Subject: Own-label browline sunglasses

Hello,

We run holiday and travel shops with an optician's counter in most of them. We want our own low-priced browline sunglasses: a heavy dark line over each eye and slim rims below. We expect to sell 30,000 pairs a year. To reach our shelf price, a finished pair may cost us no more than 9 euros.

They are for adults with heads 150 to 160 mm wide. Over that range the temples should grip with 1 to 4 N, so that the glasses neither slide nor pinch. A pair may weigh 40 g at most. Each eye needs a clear view of at least 50 by 38 mm. Noses differ, so our opticians must be able to set the nose support by hand at the counter.

Folded, the glasses go into the hard case we already stock, which measures 165 x 60 x 42 mm inside.

People pull glasses off with one hand. Please allow for 2 N at the tip of either open temple, in any direction, without lasting bend. A temple should stay at the angle where it is left and not flop, and we want to be able to take up wear in the hinge. The glasses will meet sweat, sun cream and salt air.

Our opticians should be able to change a lens with a small screwdriver. Their edging machines cut the usual V bevel of 110 to 120 degrees, and we would like replacement lenses to be cut that way.

The glasses must pass ISO 12312-1 with a category 3 filter, and the nickel release limits for skin contact, tested to EN 16128.

Please tell us what you would build, and where you see risks.

Kind regards,
Purchasing, own-label eyewear

---

**What the head, the case and the counter ask**

The governing load is 2 N at a temple tip. The tip ends up 137 mm behind the hinge and 150 mm behind the bridge, so the hinge sees 2 × 137 = 274 N mm and the middle of the front 2 × 150 = 300 N mm. The 40 g limit restricts metal, the 9 euros restrict labour and tooling, and the optician needs screws and metal that bends cold.

**Carrying 300 N mm across the nose**

1. *A brazed metal front under plastic brows.* A one-piece moulded front would need far less labour. But nickel silver is about 50 times as stiff as polyamide, so a plastic bridge of equal height and stiffness would be 1.9 × ∛50 = 7 mm thick. It also could not be trued cold. The bridge is nickel silver, 5 mm high and 1.9 mm thick: 300 / (5 × 1.9² / 6) = 100 MPa.

2. *Slim rims in hard-drawn stainless steel 304.* The wire shows 0.9 mm from the front and is 2 mm deep. Even if top and bottom wires shared the 300 N mm equally, each with a section modulus of 0.53 mm³, they would see about 285 MPa. Hard wire bears that, but wire softened beside a braze may not.

3. *So the brows work too.* Each is PA6, 6.7 mm from front to back over the lens, and screwed at both ends: to a wing of the bridge and to the end piece at the hinge. It therefore shares the bending over the rim. Screws enter from behind into blind holes, which keeps the front clean. Brows cut from acetate sheet would need machining one by one; the cost limit favours moulding.

**A lens that comes out with a screwdriver**

4. *A split rim.* A closed rim would have to stretch over the lens's edge by 2π × 0.5 = 3.1 mm on about 165 mm, or 2%, beyond the wire's elastic range. The rim is therefore split on its outer side, under the brow. An M1.2 screw draws two lock halves together; these meet face to face while the wire's ends stay 0.15 mm apart.

5. *A square groove.* The stainless wire is a square channel, 1.2 mm wide and 0.5 mm deep. The 1.6 mm polycarbonate lens is stepped to a 1.0 mm tongue, which leaves room for coatings. It is edged 0.015 mm a side over the groove's floor, so that the closed rim grips it. This gives up the V bevel.

**A temple that stays where it is left**

6. *A friction hinge, without a spring.* A spring hinge adds a housing, spring and slide to each side. The bending of ear pieces and front should cover the head range alone, at an estimated 1.3 N on 150 mm and 3 N on 160 mm, so cost rules the spring out. A 1.9 mm knuckle turns in a 1.93 mm slot. The upper cheek is only 0.8 mm thick, so the M1.4 screw can spring it onto the knuckle and later take up wear.

7. *A metal open stop.* The knuckle's toe lands on the solid side of the hinge, 3.7 mm from the axis. There 274 / 3.7 = 74 N press on 2.8 mm², or 26 MPa.

**Temples within 40 g and a 165 mm case**

8. *Metal in front, plastic behind.* The arm is nickel silver, 1.6 mm thick. Running its 4.2 × 1.6 mm section on for the remaining 102 mm would weigh 6 g a side against about 2 g for plastic, and take the pair from 35 to about 43 g. So the bare metal ends after 37 mm and a PA6 ear piece is pressed over its tang, with a cross screw against pulling out.

9. *Folded length.* Each hinge is 64 mm from the middle, so a folded tip ends about 75 mm out on the far side: 150 mm in all.

**Noses that differ**

10. *Pads on bendable wire.* A fixed saddle cannot be set at the counter. Each silicone pad hangs on a 1 mm nickel silver goose neck and rocks 12 degrees either way to settle on the nose.

**Tools shared between left and right**

11. Locks, end pieces, hinges, knuckles, arms, pad arms, boxes and inserts each fit both sides. Only rims, lenses, brows and ear pieces are handed, and both lenses start from one blank.

**How each piece is made at 30,000 pairs**

- Bridge: progressive die; inside bend radius 2 mm, just over the thickness.
- End pieces and knuckles: blanked strip; flat, with rounded corners.
- Rims: wound on a numerically controlled bender; tangent arcs, with lens corners of at least 6 mm radius.
- Locks, hinges and pad boxes: cut from profile, bar and tube, then drilled; hinges are also slotted.
- Temple arms: blanked and coined; 5 degrees of draft from the middle.
- Pad arms: bent round wire.
- Brows, ear pieces and pad inserts: injection moulded PA6; the brows have 2 degrees of draft behind their ridge, and the ear pieces a tapered socket.
- Lenses: moulded tinted polycarbonate, hard coated, edged to the traced rim.
- Nose pads: silicone moulded over their inserts.
- Metal finish: dark nickel-free plate, of white bronze under black ruthenium with no nickel in the strike either, and clear lacquer, after brazing.
- Bought: 12 stainless cross-recess screws, two each for hinges, rims, ear pieces and pads, and four self-tapping for the brows. All but the brow screws carry a locking patch.

**From brazing jig to case**

1. Braze lock halves, end piece, hinge, pad arm and pad box to each rim in a jig.
2. Braze both rims to the bridge; polish, plate and lacquer.
3. Spring each rim open, seat the lens and close the lock.
4. Slide the brows on from above and screw them from behind.
5. Hang the pads in their boxes.
6. Braze knuckles to arms, plate and lacquer. Press on the warmed ear pieces and fit their screws.
7. Enter each knuckle in its hinge and tighten until the temple holds.
8. True the frame, clean, fold and pack.

**Check against the brief**

- Mass, 40 g: met, 35 g.
- Clear view, 50 × 38 mm: met, 55 × 43 mm inside the rim at the widest and tallest, and about 52 × 42 mm across the middle.
- Case, 165 × 60 × 42 mm: met, about 150 × 49 × 33 mm with one temple folded upon the other.
- Grip, 1 to 4 N: estimated at 1.3 to 3 N; to be tested.
- 2 N at the tip: missed at the hinge, by the sum below; the rest is to be tested. Sideways, the arm sees about 125 MPa at the knuckle's seat. Up or down, the knuckle's neck sees about 75 MPa of shear. The doubtful places are the rim wire and end piece beside their brazes: the brows' share of the bending has to be worked out before release, and wire or plate thickened if it is too small. When the tip is lifted, the hinge's cheeks share the 274 N mm, and the lower, 1.27 mm thick, sees 274 × 0.635 / (3 × (1.27³ + 0.8³) / 12) = 270 MPa. Nickel silver softened by brazing doesn't bear that. This cheek must grow to about 2 mm, which brings it to about 130 MPa; the model still has the thin one.
- Temple holds its angle: estimated friction is 35 N mm against 2.5 N mm from its weight; to be tested. Wear is taken up at the screw.
- Nose support set by hand: met, by bending the pad arms.
- Lens change with a screwdriver: met, though the brow's two screws come out first.
- V-bevelled replacement lenses: missed. They need a stepped edge. Before release the rim wire must be drawn with a V groove instead, the first lenses bevelled to suit, and its hold on them tested. The closed rim would then bear on sloping flanks, not on a floor, so the groove's size and the lens's oversize have to be worked out afresh. The model still has the square groove and stepped lenses.
- Sweat, sun cream and salt air: to be tested.
- ISO 12312-1 and category 3: to be tested.
- Nickel release: to be tested. The bare arms can touch the skin, and under a nickel plate only the lacquer would keep nickel from it. The nickel-free plate must seal the nickel silver even where lacquer wears off, so it is to be tested after simulated wear. It costs more than nickel plate.
- 9 euros: not costed. Moulded brows, plain hinges and shared pieces serve it; the nickel-free plate works against it.

Trade-offs I accept, and what they leave open:

- The lens's 0.015 mm oversize is less than the scatter of bent wire. Each lens is edged to its traced rim, but the edger scatters by more than that too. The groove's depth keeps a small lens in, though loose; a large one holds the lock open. This point stays open: the lock's halves need a gap to draw up, sized together with the V groove.
- The pockets in the brows stay open at the back, so that the brows can slide on over the lock and end piece.
- PA6 takes up water and swells, so brow fit and socket grip need checking after damp storage.

design.py (build123d, millimetres) builds the pieces and their assembly, and ends with product, the parts list, where each made piece names the folder of its shop programs. Its other words: bodies: what moves as one, the first standing still; joins: how the copies of a body hold; joints: a tree, each at 0 in the pose drawn; holds_by: the pair that keeps a setting, or hand, or load; stops: copies that meet at the end of a range; order: each copy with the way it comes from, and how far; show: about six seconds of the product at work; slack: loose by nature, but captive; yearly: how many are made in a year; spec: the ratings, loads, sizes and flows of such a product.

FILE: design.py
"""Browline sunglasses. They look along +x; left pieces lie at +y, and right ones are their mirror images."""
from collections import namedtuple
from functools import cache
from math import asin, cos, degrees, radians, sin, sqrt, tan

from build123d import *


# Lens: base curve 2; a lens, its rim and its brow lie on one sphere
BASE_R = 262
CENTRE = Vector(-BASE_R, 12, 5.5)
LENS_W, LENS_H, LENS_GAP = 56, 44, 17
LENS_T = 1.6
LENS_CORNERS = [(-29.1, 21), (27.8, 19), (23.6, -16.1), (-20.3, -20.8)]  # outline from the front
LENS_CORNER_R, LENS_SIDE_R = [13, 6, 11, 13], [220, 100, 80, 120]

# Rim: grooved, hard-drawn stainless eyewire, slit between the halves of its lock
RIM_W, RIM_H = 2, 0.9
RIM_WALL = 0.4  # a square groove in place of a V
RIM_OUT, RIM_SLIT = 0.5, 0.15  # wire outside the lens's outline, and between its ends
BRAZE = 0.08  # between the rim and the flat faces that lie on it

# The lens's edge is stepped at the back to a tongue that fills the groove and beds on its floor, in place of a V bevel
LENS_PLAY = 0.2  # beside the tongue and at its step: room for the rim's coats and for edging
LENS_GRIP = 0.015  # edged so much larger than the shut rim, which then pulls with about 45 N
LENS_FACE, LENS_EDGE, LENS_STEP = (RIM_W - LENS_PLAY) / 2 - RIM_WALL, RIM_OUT - RIM_WALL + LENS_GRIP, RIM_OUT - RIM_H - LENS_PLAY

# Rim lock: on the wire's broad outside, within the brow's leg. Its halves shut face to face and bear the screw's force
LOCK_AT, LOCK_CHAMFER, UPPER_H, LOWER_H = (64.6, 12.5), 0.5, 2.2, 2

# Screws; the shank is plain for so far under the head
Screw = namedtuple("Screw", "d pitch length head_d head_h clear plain", defaults=[0])
HINGE_SCREW = Screw(1.4, 0.3, 4, 2.5, 0.8, 1.45, 2.65)
EAR_SCREW = Screw(1.2, 0.25, 2.2, 2.5, 0.5, 1.4)
RIM_SCREW = Screw(1.2, 0.25, 4, 1.9, 0.6, 1.3)
BROW_SCREW = Screw(1.2, -0.4, 4.5, 2.4, 0.6, 1.5)  # cuts its own thread
PAD_SCREW = Screw(1, 0.25, 2.8, 1.8, 0.5, 1.4)  # threads into both walls of the pad box; the stem hangs loose on it
PILOT_D, PILOT_DEPTH = 0.95, 3.8

# Brow: its outline (y, z) runs along the ridge between the top and the front bevel
BROW_TOP = [(13.3, 25.2), (28, 26.6), (50, 25.5), (70.7, 23.3)]
BROW_HORN = [(70.7, 16.8), (68.8, 16), (68, 14)]
BROW_LEGS = [(67.9, 9.8), (5.3, 12.3), (5.3, 19.2)]
BROW_FRONT, BROW_RIDGE, BROW_BACK = 3.8, 0.2, -2.9  # from the middle of the rim
BROW_BEVEL, BROW_DRAFT, BROW_EDGE_R = 17, 2, 0.5
HORN_BLEND, HORN_R, HORN_Z = [(-12, 68), (-6.8, 56)], 18, 16.2
BROW_PLAY, SEAT_TAPER, LIP_TAPER = 0.2, 7, 12  # channel over the rim
BRIDGE_POCKET = [(0, 0), (17.5, 0), (17.5, 25), (13.6, 24.5), (5.6, 18.4), (0, 18.4)]
END_POCKET = [(57.5, 0), (67, 0), (67, 18.2), (68.6, 18.2), (68.6, 21.6), (66.8, 22.9), (57.5, 24.1)]
LOCK_POCKET = [(62, 0), (67, 0), (67, 15.1), (62, 15.1)]
POCKET_R = 0.6

# Bridge: a bowed bar whose wings lap the rims. Screws at their tips let the brows share the bending
BRIDGE_T, BRIDGE_H, BRIDGE_Z, BRIDGE_SCREW = 1.9, 5, 15.5, (14.1, 6.9)
BRIDGE_WING = [(6, -BRIDGE_H / 2), (7.2, -3.2), (17, -3.2), (17, 9), (13.7, 8.5), (5.9, BRIDGE_H / 2)]
BRIDGE_FLAT, BRIDGE_RAMP, BRIDGE_BEND, BRIDGE_R = 2, 2, 25, 2

# End piece: a gusset behind the rim's corner that carries the hinge and the outer brow screw
END_AT, END_T, END_SCREW = (65.1, 20.2), 1.21, (-3.7, 1.3)
END_OUTLINE = [(-7, -6.5), (1.5, -6.5), (1.5, 2.3), (-7, 3.5)]

# Hinge: the screw clears the thin upper cheek and threads into the lower. The fork springs shut over its play with about 20 N, once plated;
# 80 N more squeeze the knuckle for 35 N mm of friction, against 2.5 N mm from the temple's weight
HINGE_W, HINGE_H, HINGE_REACH, HINGE_MITRE = 3, 4, 5.7, 2.3
CHEEK_T, KNUCKLE_T, SLOT, SLOT_PAST = 0.8, 1.9, 1.93, 3
HINGE_TOP = SLOT / 2 + CHEEK_T
KNUCKLE_FOOT, KNUCKLE_R, KNUCKLE_SEAT = (-3.5, 0.9), 0.5, 0.15  # a seat in the arm locates the foot for brazing
KNUCKLE_THROAT, KNUCKLE_TOE = 2.4, 4.3  # the open stop: the toe lies flat on the side of the hinge, ahead of the slot
SPLAY, FOLD, SECOND_FOLD = 2.5, 89, 85

# Temple arm, from the hinge's axis
ARM_NOSE, ARM_Y, ARM_L, ARM_H, ARM_T, ARM_DRAFT = 2.3, 6.4, 37.2, (4.2, 6.1), 1.6, 5
NOSE_GAP, NOSE_R = 0.2, 0.4  # the open arm stays clear of the brow
COLLAR_L, COLLAR_H, COLLAR_T, COLLAR_CHAMFER = 8.4, (5.6, 5.1), (2.66, 2.2), 0.6  # at its back it is as thick as the strip
CHEVRONS, CHEVRON_POINT, CHEVRON_W, CHEVRON_DEPTH = (1.2, 2.2, 4.4), 1.6, 0.5, 0.25
TANG_L, TANG_H, TANG_T, TANG_R, TANG_TAPER = 11, 3.4, 1.6, 0.4, 0.5  # its section at the tip

# Ear piece, from its joint with the arm
EAR_TOP = [(0, 2.9), (-26, 2.1), (-45, 1.6), (-60, 0.7), (-71, -2.1), (-81.5, -8.1), (-92, -15.6), (-102.5, -23.2)]
EAR_UNDER = [(0, -2.9), (-27, -2.3), (-46, -2.1), (-61, -2.8), (-71, -5.9), (-82, -14.4), (-96.3, -29.5)]
EAR_POINT = (-101.5, -28.8)
EAR_BENDS = [(325, 8.5), (131, 19)]  # radius and angle, toward the head
EAR_T, EAR_EDGE_R, EAR_TIP_R = 3.6, 1, 1.5
EAR_SCREW_X, EAR_SINK_D, EAR_SINK = -4.9, 2.8, 0.25
SOCKET_L, SOCKET_GRIP = 11.4, 0.04  # smaller than the tang, whose coats add as much again; pushed on warm

# Nose pads
PAD_ROOT, PAD_SPLAY, PAD_LEAN, PAD_ROCK = (10.3, -1), 26, 12, 12
WIRE_D, WIRE_SEAT, WIRE_FOOT = 1, 1.05, 2.5
WIRE_BENDS = [(1.5, 35, 0.8), (1.5, -35, 2), (1.8, 180, 1.6)]  # radius, angle, straight after it
BOX_W, BOX_L, BOX_H, BOX_WALL = 2.8, 2.6, 4.7, 0.7
STEM_T, STEM_H = 1.1, 2.7  # the flat stem of the usual screw-in pad
CORE_L, CORE_W, CORE_T = 10.5, 5.2, 1  # a clear oval plate that backs the silicone and keeps it from turning
CORE_HOLE_D, CORE_HOLE_PITCH = 1.3, 7  # the silicone runs through, which ties its two faces together
PAD_L, PAD_W, PAD_T, PAD_R, PAD_OFF = 13, 7.5, 2.2, 0.9, 2.9

UP, DOWN = ((Align.CENTER, Align.CENTER, end) for end in (Align.MIN, Align.MAX))


def on_sphere(y, z, depth=0):
    """A place on the lens's sphere, or a depth in front of it, with x along the normal."""
    r = BASE_R + depth
    pitch = asin((z - CENTRE.Z) / r)
    yaw = asin((y - CENTRE.Y) / r / cos(pitch))
    return Pos(CENTRE) * Rot(Z=degrees(yaw)) * Rot(Y=-degrees(pitch)) * Pos(X=r)


def ball(depth, centre=CENTRE):
    """All that lies behind that depth."""
    return Pos(centre) * Rot(Z=180) * Solid.make_sphere(BASE_R + depth)


def facing(place):
    return Plane(place * Plane.YZ.location)


def opposite(place):
    (x, y, z), (a, b, c) = place.position, place.orientation
    return Location((x, -y, z), (-a, b, -c))


def goose_neck():
    """A foot along the rim, a step back, and a loop over to the pad box."""
    with BuildLine() as path:
        run = Line((0, -WIRE_FOOT), (0, 0))
        for r, angle, length in WIRE_BENDS:
            bend = JernArc(run @ 1, run % 1, r, angle)
            run = Line(bend @ 1, bend @ 1 + (bend % 1) * length)
    return Plane.XZ * path.wire()


# Places on the left side, from the middle of the front
FRONT, OVER, ROUND = Pos(Z=LENS_H / 2 + RIM_OUT), Rot(X=180), Rot(Z=180)
LENS, LENS_CENTRE = on_sphere((LENS_GAP + LENS_W) / 2, 0), Vector(-BASE_R, 0, 0)
LOCK = on_sphere(*LOCK_AT) * Pos(Y=RIM_W / 2)
BRIDGE = Pos(Y=-CENTRE.Y) * on_sphere(CENTRE.Y, BRIDGE_Z, -RIM_W / 2 - BRAZE)
END = on_sphere(*END_AT, -RIM_W / 2 - BRAZE)
PILOTS = [BRIDGE * Pos(0, *BRIDGE_SCREW) * Rot(Y=-90), END * Pos(0, *END_SCREW) * Rot(Y=-90)]
HINGE = END * Pos(X=-END_T) * Rot(Y=-HINGE_MITRE) * Pos(X=-HINGE_REACH)
TEMPLE = HINGE * Rot(Z=-END.orientation.Z - SPLAY)
NOSE, JOINT = Pos(ARM_NOSE, ARM_Y), Pos(ARM_NOSE - ARM_L, ARM_Y)
PAD_ARM = on_sphere(*PAD_ROOT, -(RIM_W + WIRE_D) / 2) * Rot(PAD_LEAN, 0, -PAD_SPLAY)
PAD = PAD_ARM * Pos(goose_neck() @ 1) * Pos(Z=BOX_WALL - BOX_H / 2)


@cache
def lens_outline():
    with BuildSketch() as outline:
        with BuildLine():
            for a, b, r in zip(LENS_CORNERS, LENS_CORNERS[1:] + LENS_CORNERS, LENS_SIDE_R):
                RadiusArc(a, b, r)
        make_face()
        for corner, r in zip(LENS_CORNERS, LENS_CORNER_R):
            fillet(outline.vertices().sort_by_distance(corner)[0], r)
    return outline.wire().order_edges()


def grown_outline(by):
    return Wire([Edge.make_three_point_arc(*(arc @ t + (arc % t).cross(Axis.Z.direction) * by for t in (0, 0.5, 1))) for arc in lens_outline()])


@cache
def lens_arcs():
    """The outline laid on the sphere from its far pole, which keeps the arcs round and tangent."""
    pole = LENS_CENTRE * 2
    rays = [[Plane.YZ.from_local_coords(arc @ t) - pole for t in (0, 0.5, 1)] for arc in lens_outline()]
    return [Edge.make_three_point_arc(*(pole + ray * (pole.length / ray.length) ** 2 for ray in three)) for three in rays]


def round_the_lens(section):
    """A section (outward, forward), run round the lens's edge."""
    with BuildPart() as ring:
        for arc in lens_arcs():
            with BuildSketch(Plane(arc @ 0, x_dir=(arc % 0).cross(arc @ 0 - LENS_CENTRE), z_dir=-(arc % 0))):
                Polygon(*section, align=None)
            revolve(axis=Axis(LENS_CENTRE, arc.arc_center - LENS_CENTRE), revolution_arc=degrees(arc.length / arc.radius))
    return ring.part


def lens_blank(outline):
    with BuildPart() as blank:
        extrude(Plane.YZ * outline, amount=6, both=True)
        add(ball(LENS_FACE, LENS_CENTRE), mode=Mode.INTERSECT)
        add(ball(LENS_FACE - LENS_T, LENS_CENTRE), mode=Mode.SUBTRACT)
    return blank.part


@cache
def make_left_lens():
    edge = [(LENS_EDGE, RIM_W), (LENS_EDGE, -LENS_FACE), (LENS_STEP, -LENS_FACE), (LENS_STEP, -RIM_W)]
    with BuildPart() as lens:
        add(lens_blank(Face(grown_outline(RIM_OUT))))
        add(round_the_lens([*edge, (RIM_W, -RIM_W), (RIM_W, RIM_W)]), mode=Mode.SUBTRACT)
    return lens.part


@cache
def make_left_rim():
    """Its groove shuts the lens in all round, once the rim screw has closed the lock."""
    lip, floor, side, groove = RIM_OUT - RIM_H, RIM_OUT - RIM_WALL, RIM_W / 2, RIM_W / 2 - RIM_WALL
    half = [(RIM_OUT, side), (lip, side), (lip, groove), (floor, groove)]
    with BuildPart() as rim:
        add(round_the_lens(half + [(out, -forward) for out, forward in reversed(half)]))
        with Locations(LENS.inverse() * LOCK):
            Box(10, 10, RIM_SLIT, mode=Mode.SUBTRACT)
    return rim.part


def lock_half(height, hole):
    with BuildPart() as lock:
        with BuildSketch() as profile:
            Rectangle(RIM_W, RIM_W)
            chamfer(profile.vertices().group_by(Axis.Y)[-1], LOCK_CHAMFER)
        extrude(amount=height)
        Hole(hole / 2)
    return lock.part


def make_upper_lock():
    return lock_half(UPPER_H, RIM_SCREW.d)


def make_lower_lock():
    return lock_half(LOWER_H, RIM_SCREW.clear)


def plate_outline(points, place, corner, thickness):
    """A plate behind the rim, cut back to the inside of one of its corners."""
    centre = (place.inverse() * LENS * Pos(corner.arc_center)).position
    with BuildSketch(Plane.YZ) as outline:
        Polygon(*points, align=None)
        with Locations((centre.Y, centre.Z)):
            Circle(corner.radius + RIM_OUT - RIM_H, mode=Mode.SUBTRACT)
        fillet(outline.vertices().filter_by(lambda v: v.X != 0), thickness / 2)
    return outline.sketch


def make_end_piece():
    with BuildPart() as plate:
        extrude(plate_outline(END_OUTLINE, END, lens_arcs()[-2], END_T), amount=END_T / 2, both=True)
        with Locations(Plane.YZ * Pos(END_SCREW)):
            Hole(BROW_SCREW.clear / 2)
    return plate.part


def bridge_half():
    return plate_outline([(0, -BRIDGE_H / 2), *BRIDGE_WING, (0, BRIDGE_H / 2)], BRIDGE, lens_arcs()[0], BRIDGE_T)


def make_bridge():
    inside, outside, angle = BRIDGE_R, BRIDGE_R + BRIDGE_T, radians(BRIDGE_BEND)
    bow = BRIDGE_RAMP * sin(angle) + (inside + outside) * (1 - cos(angle))
    with BuildPart() as bridge:
        with BuildSketch():
            with BuildLine():
                for x, first, second in ((0, outside, inside), (-BRIDGE_T, inside, outside)):
                    crown = Line((x + bow, 0), (x + bow, BRIDGE_FLAT / 2))
                    down = JernArc(crown @ 1, crown % 1, first, BRIDGE_BEND)
                    ramp = PolarLine(down @ 1, BRIDGE_RAMP, direction=down % 1)
                    Line(JernArc(ramp @ 1, ramp % 1, second, -BRIDGE_BEND) @ 1, (x, LENS_W))
                Line((bow, 0), (bow - BRIDGE_T, 0))
                Line((0, LENS_W), (-BRIDGE_T, LENS_W))
            make_face()
        extrude(amount=2 * BRIDGE_H, both=True)
        extrude(bridge_half(), amount=2 * bow, both=True, mode=Mode.INTERSECT)
        with Locations(Plane.YZ * Pos(BRIDGE_SCREW)):
            Hole(BROW_SCREW.clear / 2)
        mirror(about=Plane.XZ)
    return bridge.part


def make_hinge():
    with BuildPart() as hinge:
        with BuildSketch(Plane.XY.offset(HINGE_TOP)):
            SlotCenterPoint((HINGE_REACH, 0), (0, 0), HINGE_W)
        extrude(amount=-HINGE_H)
        split(bisect_by=facing(Pos(X=HINGE_REACH) * Rot(Y=HINGE_MITRE)), keep=Keep.BOTTOM)
        Box(2 * SLOT_PAST, 2 * HINGE_W, SLOT, mode=Mode.SUBTRACT)
        Hole(HINGE_SCREW.d / 2)
        Cylinder(HINGE_SCREW.clear / 2, HINGE_H, align=UP, mode=Mode.SUBTRACT)
    return hinge.part


def make_knuckle():
    """The temple's hinge leaf: an eye, a toe that is the open stop, and a foot that is brazed in the arm's seat."""
    side = TEMPLE.inverse() * HINGE * Pos(Y=HINGE_W / 2)
    throat, foot = side * Pos(X=KNUCKLE_THROAT), ARM_Y - ARM_T / 2 + KNUCKLE_SEAT
    with BuildPart() as knuckle:
        with BuildSketch() as plan:
            Circle(HINGE_W / 2)
            with Locations(side * Pos(KNUCKLE_TOE, KNUCKLE_R), *[(x, foot - KNUCKLE_R) for x in KNUCKLE_FOOT]):
                Circle(KNUCKLE_R)
            make_hull()
            with Locations(throat):
                Rectangle(HINGE_W, HINGE_W, align=(Align.MIN, Align.MAX), mode=Mode.SUBTRACT)
            fillet(plan.vertices().sort_by_distance(throat.position)[:2], KNUCKLE_R)
        extrude(amount=KNUCKLE_T / 2, both=True)
        Hole(HINGE_SCREW.clear / 2)
    return knuckle.part


def brow_line(inset, depth=0, x=None):
    """The brow's outline, drawn in by so much: on the sphere at a depth, or flat at x."""
    flat, points = [Vector(p) for p in BROW_TOP + BROW_HORN + BROW_LEGS], []
    for before, p, after in zip(flat[-1:] + flat, flat, flat[1:] + flat):
        a, b = (side.normalized().cross(Axis.Z.direction) for side in (p - before, after - p))
        y, z, _ = p + (a + b) * inset / (1 + a.dot(b))
        points.append(on_sphere(y, z, depth).position if x is None else Vector(x, y, z))
    with BuildLine() as line:
        top = Spline(points[:len(BROW_TOP)])
        under = Spline(points[len(BROW_TOP):-len(BROW_LEGS)])
        Line(top @ 1, under @ 0)
        Polyline(under @ 1, *points[-len(BROW_LEGS):], top @ 0)
    return line.wire()


def behind_brow():
    """The room behind the brow, less the horn that sweeps back to the temple."""
    with BuildPart() as room:
        add(ball(BROW_BACK))
        with BuildSketch(Plane.XY.offset(HORN_Z).rotated((0, BROW_DRAFT, 0))):
            with BuildLine():
                RadiusArc(*HORN_BLEND, HORN_R)
                Polyline(HORN_BLEND[0], *[(x, 80) for x, _ in HORN_BLEND], HORN_BLEND[1])
            make_face()
        extrude(amount=20, mode=Mode.SUBTRACT)
    return room.part


def funnel(grow, way, taper):
    """The lens's outline, grown by so much at the rim's front, and widening forward (1) or backward (-1)."""
    front = facing(LENS).offset(lens_arcs()[-1].center().X + RIM_W / 2)
    return Solid.make_loft([front.offset(way * far) * grown_outline(grow + far * tan(radians(taper))) for far in (-2, 8)], ruled=True)


def rim_channel():
    """Its back wall is upright, so that the brow slides on from above."""
    back_r = sqrt((BASE_R - RIM_W / 2 - BROW_PLAY) ** 2 - (LENS_H / 2 + RIM_OUT - CENTRE.Z) ** 2)
    with BuildPart() as channel:
        add(funnel(RIM_OUT + BROW_PLAY, -1, SEAT_TAPER))
        add(ball(RIM_W / 2 + BROW_PLAY), mode=Mode.INTERSECT)
        with Locations(CENTRE):
            Cylinder(back_r, 2 * LENS_H, rotation=(0, 0, 180), mode=Mode.SUBTRACT)
    return channel.part


def pocket(points, *floors):
    with BuildPart() as recess:
        with BuildSketch(Plane.YZ.offset(floors[0].position.X - 8)) as outline:
            Polygon(*points, align=None)
            fillet(outline.vertices(), POCKET_R)
        extrude(amount=12, taper=1)
        for floor in floors:
            split(bisect_by=facing(floor), keep=Keep.BOTTOM)
    return recess.part


def lock_pocket():
    return pocket(LOCK_POCKET, *(LOCK * Rot(Z=turn) * Pos(X=RIM_W / 2 + BROW_PLAY + BRAZE) for turn in (0, 45)))


@cache
def make_left_brow(drilled=True):
    draft, bevel = 10 * tan(radians(BROW_DRAFT)), (BROW_FRONT + 1 - BROW_RIDGE) * tan(radians(BROW_BEVEL))
    lines = [brow_line(draft, x=-14), brow_line(0, BROW_RIDGE), brow_line(bevel, BROW_FRONT + 1), brow_line(bevel, x=8)]
    with BuildPart() as brow:
        add(Solid.make_loft(lines, ruled=True))
        add(ball(BROW_FRONT), mode=Mode.INTERSECT)
        add(behind_brow(), mode=Mode.SUBTRACT)
        split(bisect_by=facing(TEMPLE * NOSE).offset(NOSE_GAP))
        fillet(brow.edges(), BROW_EDGE_R)
        add(rim_channel(), mode=Mode.SUBTRACT)
        add(funnel(RIM_OUT - RIM_H, 1, LIP_TAPER), mode=Mode.SUBTRACT)
        add(funnel(-RIM_H, -1, SEAT_TAPER), mode=Mode.SUBTRACT)
        add([pocket(BRIDGE_POCKET, BRIDGE), pocket(END_POCKET, END), lock_pocket()], mode=Mode.SUBTRACT)
        if drilled:
            with Locations(*PILOTS):
                Hole(PILOT_D / 2, PILOT_DEPTH)
    return brow.part


def collar():
    (back, front), (thick, thin) = (h / 2 for h in COLLAR_H), (t / 2 for t in COLLAR_T)
    with BuildPart() as band:
        with BuildSketch(Plane.XZ) as side:
            Polygon((0, back), (0, -back), (COLLAR_L, -front), (COLLAR_L - CHEVRON_POINT, 0), (COLLAR_L, front), align=None)
            chamfer(side.vertices().group_by(Axis.X)[0], COLLAR_CHAMFER)
        extrude(amount=thick, both=True, taper=ARM_DRAFT)
        with BuildSketch():
            Polygon((0, thick), (0, -thick), (COLLAR_L, -thin), (COLLAR_L, thin), align=None)
        extrude(amount=back, both=True, mode=Mode.INTERSECT)
        with BuildSketch(Plane((0, thick, 0), x_dir=(COLLAR_L, thin - thick, 0), z_dir=(thick - thin, COLLAR_L, 0))):
            vee = [(0, -back), (-CHEVRON_POINT, 0), (0, back)]
            with Locations(*[(x, 0) for x in CHEVRONS]):
                Polygon(*vee, *[(x - CHEVRON_W, z) for x, z in reversed(vee)], align=None)
        extrude(amount=CHEVRON_DEPTH, both=True, mode=Mode.SUBTRACT)
    return band.part


def tang(length, grip=0):
    with BuildPart() as blade:
        with BuildSketch(Plane.YZ.offset(-length)):
            RectangleRounded(TANG_T - grip, TANG_H - grip, TANG_R - grip / 2)
        extrude(amount=length + 1, taper=-TANG_TAPER)
    return blade.part


@cache
def make_temple_arm(drilled=True):
    """Alike above and below, so that one coining serves both sides."""
    middle, (back, front), (heel, toe) = Plane(JOINT * Plane.XZ.location), (h / 2 for h in ARM_H), KNUCKLE_FOOT
    with BuildPart() as arm:
        with BuildSketch(middle):
            Polygon((0, back), (0, -back), (ARM_L, -front), (ARM_L, front), align=None)
        extrude(amount=ARM_T / 2, both=True, taper=ARM_DRAFT)
        fillet(arm.faces().sort_by(Axis.Y)[-1].edges().sort_by(Axis.X)[-1], NOSE_R)
        add([JOINT * collar(), JOINT * tang(TANG_L)])
        with Locations(((heel + toe) / 2, ARM_Y - ARM_T / 2)):
            Box(toe - heel + 2 * KNUCKLE_R, 2 * KNUCKLE_SEAT, KNUCKLE_T + 2 * BRAZE, mode=Mode.SUBTRACT)
        if drilled:
            with Locations(middle * Pos(X=EAR_SCREW_X)):
                Hole(EAR_SCREW.d / 2)
    return arm.part


def ear_line(y):
    """The ear piece's curve from above, y outside its middle."""
    with BuildLine() as line:
        start, heading = (0, y), (-1, 0)
        for r, angle in EAR_BENDS:
            bend = JernArc(start, heading, r + y, angle)
            start, heading = bend @ 1, bend % 1
        Line(start, start + heading * 40)
    return line.wire()

@cache
def make_left_ear_piece():
    inner, outer = ear_line(-EAR_T / 2), ear_line(EAR_T / 2)
    with BuildPart() as ear:
        with BuildSketch(Plane.XZ) as side:
            with BuildLine():
                Spline(*EAR_TOP)
                Spline(*EAR_UNDER)
                Polyline(EAR_TOP[-1], EAR_POINT, EAR_UNDER[-1])
                Line(EAR_TOP[0], EAR_UNDER[0])
            make_face()
            fillet(side.vertices().sort_by(Axis.X)[:3], EAR_TIP_R)
        extrude(amount=40, both=True)
        with BuildSketch():
            with BuildLine():
                add([inner, outer])
                Line(inner @ 0, outer @ 0)
                Line(inner @ 1, outer @ 1)
            make_face()
        extrude(amount=40, both=True, mode=Mode.INTERSECT)
        flanks = ear.faces().sort_by(SortBy.AREA)[-2:]
        fillet(flanks.edges().filter_by(Plane.YZ, reverse=True), EAR_EDGE_R)
        add(tang(SOCKET_L, SOCKET_GRIP), mode=Mode.SUBTRACT)
        with Locations(Plane.XZ.offset(EAR_T / 2) * Pos(X=EAR_SCREW_X)):
            CounterBoreHole(EAR_SCREW.clear / 2, EAR_SINK_D / 2, EAR_SINK, EAR_T / 2)
    return ear.part


def make_pad_arm():
    with BuildPart() as arm:
        with BuildSketch(Plane.XY.offset(-WIRE_FOOT)):
            Circle(WIRE_D / 2)
        sweep(path=goose_neck())
    return arm.part


def make_pad_box():
    with BuildPart() as box:
        with BuildSketch(Plane.XZ):
            RectangleRounded(BOX_W, BOX_H, BOX_WALL)
            Rectangle(BOX_W - 2 * BOX_WALL, BOX_H - 2 * BOX_WALL, mode=Mode.SUBTRACT)
        extrude(amount=BOX_L / 2, both=True)
        Cylinder(WIRE_SEAT / 2, BOX_H, align=UP, mode=Mode.SUBTRACT)
        with Locations(Plane.YZ):
            Hole(PAD_SCREW.d / 2)
    return box.part


def make_pad_insert():
    with BuildPart() as insert:
        with BuildSketch(Plane.XZ.offset(PAD_OFF)):
            Ellipse(CORE_W / 2, CORE_L / 2)
            with GridLocations(0, CORE_HOLE_PITCH, 1, 2):
                Circle(CORE_HOLE_D / 2, mode=Mode.SUBTRACT)
        extrude(amount=CORE_T / 2, both=True)
        with BuildSketch(Plane.YZ):
            Circle(STEM_H / 2)
            Rectangle(PAD_OFF, STEM_H, align=(Align.MAX, Align.CENTER))
            Circle(PAD_SCREW.clear / 2, mode=Mode.SUBTRACT)
        extrude(amount=STEM_T / 2, both=True)
    return insert.part


def make_nose_pad(hollow=True):
    with BuildPart() as pad:
        with BuildSketch(Plane.XZ.offset(PAD_OFF - PAD_T / 2)):
            Ellipse(PAD_W / 2, PAD_L / 2)
        extrude(amount=PAD_T)
        fillet(pad.edges().filter_by(GeomType.ELLIPSE), PAD_R)
        if hollow:
            add(make_pad_insert(), mode=Mode.SUBTRACT)
    return pad.part


def make_screw(size):
    with BuildPart() as screw:
        Cylinder(size.head_d / 2, size.head_h, align=UP)
        fillet(screw.edges().sort_by(Axis.Z)[-1], size.head_h / 2)
        Cylinder(size.d / 2, size.length, align=DOWN)
        with BuildSketch(Plane.XY.offset(size.head_h)):
            for turn in (0, 90):
                Rectangle(0.6 * size.head_d, 0.15 * size.head_d, rotation=turn)
        extrude(amount=-0.7 * size.head_h, mode=Mode.SUBTRACT)
    return screw.part


def make_right_lens():
    return mirror(make_left_lens(), Plane.XZ)


def make_right_rim():
    return mirror(make_left_rim(), Plane.XZ)


def make_right_brow(drilled=True):
    return mirror(make_left_brow(drilled), Plane.XZ)


def make_right_ear_piece():
    return mirror(make_left_ear_piece(), Plane.XZ)


def pair(place, flip=Rot()):
    """A place on the left and its twin on the right, where the same piece may go turned over."""
    return FRONT * place, FRONT * opposite(place) * flip


def at(place, n):
    return pair(place)[n - 1].position


def way(place, n, x=0, y=0, z=0):
    return at(place * Pos(x, y, z), n) - at(place, n)


def put(copy, direction, travel=10):
    return {"put": [copy], "from": direction, "travel": travel}


def made(material, finish, *names, **more):
    return {name: {"folder": name.lower().replace(" ", "_"), "material": material, "finish": finish, **more} for name in names}


def bought(kind, size):
    return {"bought": f"{kind}{size.d} x {size.length}, cross recess", "material": "stainless steel 304", "finish": "stainless steel",
            "threads": [{"male": True, "d": size.d, "pitch": size.pitch, "from": [0, 0, -size.plain], "to": [0, 0, -size.length]}]}


SIDES = [("Left", 1, 1), ("Right", 2, -1)]
GUNMETAL, DARK_GUNMETAL, SMOKE = "#4c4542 nickel", "#2e2b2b nickel", "#7d7880 clear"  # "nickel" is only the sheen: the plate is free of it

if __name__ == "__main__":
    assembly = Compound(children=[
        FRONT * BRIDGE * make_bridge(),  # Bridge-1
        FRONT * LENS * make_left_rim(),  # Left rim-1
        FRONT * opposite(LENS) * make_right_rim(),  # Right rim-1
        FRONT * LENS * make_left_lens(),  # Left lens-1
        FRONT * opposite(LENS) * make_right_lens(),  # Right lens-1
        FRONT * make_left_brow(),  # Left brow-1
        FRONT * make_right_brow(),  # Right brow-1
        FRONT * TEMPLE * JOINT * make_left_ear_piece(),  # Left ear piece-1
        FRONT * opposite(TEMPLE * JOINT) * make_right_ear_piece(),  # Right ear piece-1
        *[place * make_upper_lock() for place in pair(LOCK, ROUND)],  # Upper lock
        *[place * make_lower_lock() for place in pair(LOCK * Pos(Z=-LOWER_H), ROUND)],  # Lower lock
        *[place * make_end_piece() for place in pair(END * Pos(X=-END_T / 2), ROUND)],  # End piece
        *[place * make_hinge() for place in pair(HINGE)],  # Hinge
        *[place * make_knuckle() for place in pair(TEMPLE, OVER)],  # Knuckle
        *[place * make_temple_arm() for place in pair(TEMPLE, OVER)],  # Temple arm
        *[place * make_pad_arm() for place in pair(PAD_ARM)],  # Pad arm
        *[place * make_pad_box() for place in pair(PAD)],  # Pad box
        *[place * make_pad_insert() for place in pair(PAD, OVER)],  # Pad insert
        *[place * make_nose_pad() for place in pair(PAD, OVER)],  # Nose pad
        *[place * make_screw(RIM_SCREW) for place in pair(LOCK * OVER * Pos(Z=LOWER_H))],  # Rim screw
        *[place * make_screw(HINGE_SCREW) for place in pair(HINGE * Pos(Z=HINGE_TOP))],  # Hinge screw
        *[place * make_screw(BROW_SCREW) for place in pair(PILOTS[0] * Pos(Z=BRIDGE_T)) + pair(PILOTS[1] * Pos(Z=END_T))],  # Brow screw
        *[place * make_screw(EAR_SCREW) for place in pair(TEMPLE * JOINT * Pos(EAR_SCREW_X, EAR_SINK - EAR_T / 2) * Rot(X=90))],  # Ear screw
        *[place * make_screw(PAD_SCREW) for place in pair(PAD * Pos(X=-BOX_W / 2) * Rot(Y=-90))],  # Pad screw
    ])

product = {
    "name": "Browline sunglasses",
    "yearly": 30000,
    "pieces": {
        **made("stainless steel 304", GUNMETAL, "Left rim", "Right rim", flexible=True),  # the open loop springs over the lens
        **made("nickel silver", DARK_GUNMETAL, "Bridge", "Upper lock", "Lower lock", "End piece", "Hinge", "Knuckle", "Temple arm", "Pad arm", "Pad box"),
        **made("PC", SMOKE, "Left lens", "Right lens"),
        **made("PA6", "black plastic", "Left brow", "Right brow", "Left ear piece", "Right ear piece"),
        **made("PA6", "clear", "Pad insert"),
        **made("silicone", "clear", "Nose pad"),
        "Hinge screw": bought("optical hinge screw with locking patch M", HINGE_SCREW),
        "Rim screw": bought("optical screw with locking patch M", RIM_SCREW),
        "Ear screw": bought("optical screw with locking patch M", EAR_SCREW),
        "Pad screw": bought("optical nose pad screw with locking patch M", PAD_SCREW),
        "Brow screw": bought("self-tapping optical screw ", BROW_SCREW),
    },
    "bodies": {
        "front": ["Bridge-1"],
        **{f"{side} temple": [f"Temple arm-{n}", f"Knuckle-{n}", f"{side} ear piece-1", f"Ear screw-{n}"] for side, n, _ in SIDES},
        **{f"{side} pad": [f"Pad insert-{n}", f"Nose pad-{n}"] for side, n, _ in SIDES},
    },
    "joins": [join for side, n, _ in SIDES for join in [
        *([piece, f"{side} rim-1", "solder"] for piece in ("Bridge-1", f"Upper lock-{n}", f"Lower lock-{n}", f"End piece-{n}", f"Pad arm-{n}")),
        *([f"{piece}-{n}", f"End piece-{n}", "solder"] for piece in ("Upper lock", "Hinge")),
        [f"Knuckle-{n}", f"Temple arm-{n}", "solder"],
        [f"Temple arm-{n}", f"{side} ear piece-1", "press"],
        [f"Pad box-{n}", f"Pad arm-{n}", "solder"],
        [f"{side} rim-1", f"{side} lens-1", "clamp"],
        [f"Nose pad-{n}", f"Pad insert-{n}", "overmould"]]],
    "joints": [joint for side, n, sign in SIDES for joint in [
        {"name": f"{side} fold", "type": "hinge", "on": "front", "moves": f"{side} temple", "at": at(HINGE, n), "axis": way(HINGE, n, z=sign),
         "range": [0, FOLD], "holds_by": [f"Hinge-{n}", f"Knuckle-{n}"]},
        {"name": f"{side} rock", "type": "hinge", "on": "front", "moves": f"{side} pad", "at": at(PAD, n), "axis": way(PAD, n, x=sign),
         "range": [-PAD_ROCK, PAD_ROCK], "slack": True}]],  # a pad also wobbles sideways in its play
    "stops": [stop for (side, n, _), (other, _, _) in zip(SIDES, SIDES[::-1]) for stop in [
        {"joint": f"{side} fold", "at": 0, "between": [f"Knuckle-{n}", f"Hinge-{n}"]},
        # the temple that is folded second stops sooner, on the first
        {"joint": f"{side} fold", "at": FOLD, "between": [f"{side} ear piece-1", f"{other} rim-1"]},
        *({"joint": f"{side} rock", "at": end, "between": [f"Pad insert-{n}", f"Pad box-{n}"]} for end in (-PAD_ROCK, PAD_ROCK))]],
    "order": [
        {"put": ["Bridge-1"]},
        *(step for side, n, _ in SIDES for step in [
            {"group": f"{side} eye", "steps": [  # brazed in one jig; a pin holds the lock's halves in line, and stop-off keeps the braze out of their joint
                {"put": [f"{side} rim-1"]},
                *(put(f"{piece}-{n}", [-1, 0, 0]) for piece in ("Upper lock", "Lower lock", "End piece", "Hinge", "Pad arm")),
                put(f"Pad box-{n}", way(PAD, n, z=-1), 5)]},
            put(f"@{side} eye", [1, 0, 0], 20)]),
        *(step for side, n, _ in SIDES for step in [  # once the chassis is plated and lacquered
            put(f"{side} lens-1", way(LENS, n, x=1)),
            put(f"Rim screw-{n}", way(LOCK, n, z=-1), 5),
            put(f"{side} brow-1", [0, 0, 1], 20),
            put(f"Brow screw-{n}", way(PILOTS[0], n, z=1)),
            put(f"Brow screw-{n + 2}", way(PILOTS[1], n, z=1)),
            {"group": f"{side} pad", "steps": [{"put": [f"Pad insert-{n}"]}, put(f"Nose pad-{n}", way(PAD, n, y=-1))]},
            put(f"@{side} pad", way(PAD, n, y=-1), 3),
            put(f"Pad screw-{n}", way(PAD, n, x=-1))]),
        *(step for side, n, _ in SIDES for step in [
            {"group": f"{side} temple", "steps": [
                {"put": [f"Temple arm-{n}"]},
                put(f"Knuckle-{n}", way(TEMPLE, n, y=-1)),
                put(f"{side} ear piece-1", way(TEMPLE, n, x=-1), 15),  # once the arm is plated and lacquered
                put(f"Ear screw-{n}", way(TEMPLE, n, y=-1))]},
            put(f"@{side} temple", way(TEMPLE, n, x=-1)),
            put(f"Hinge screw-{n}", way(HINGE, n, z=1))]),
    ],
    "show": [
        {"move": {"Left fold": FOLD}, "seconds": 1.3},
        {"move": {"Right fold": SECOND_FOLD}, "seconds": 1.3},
        {"move": {"Right fold": 0}, "seconds": 1.3},
        {"move": {"Left fold": 0}, "seconds": 1.3},
        *({"move": {"Left rock": angle, "Right rock": angle}, "seconds": 0.4} for angle in (PAD_ROCK, -PAD_ROCK, 0)),
    ],
    "spec": {
        "size": [152, 148, 49],
        "grams": 35,
        "loads": [{"joint": f"{side} fold", "newtons": 2} for side, _, _ in SIDES],  # at the tips; they grip a head 150 wide with about 1.3 N
    },
}
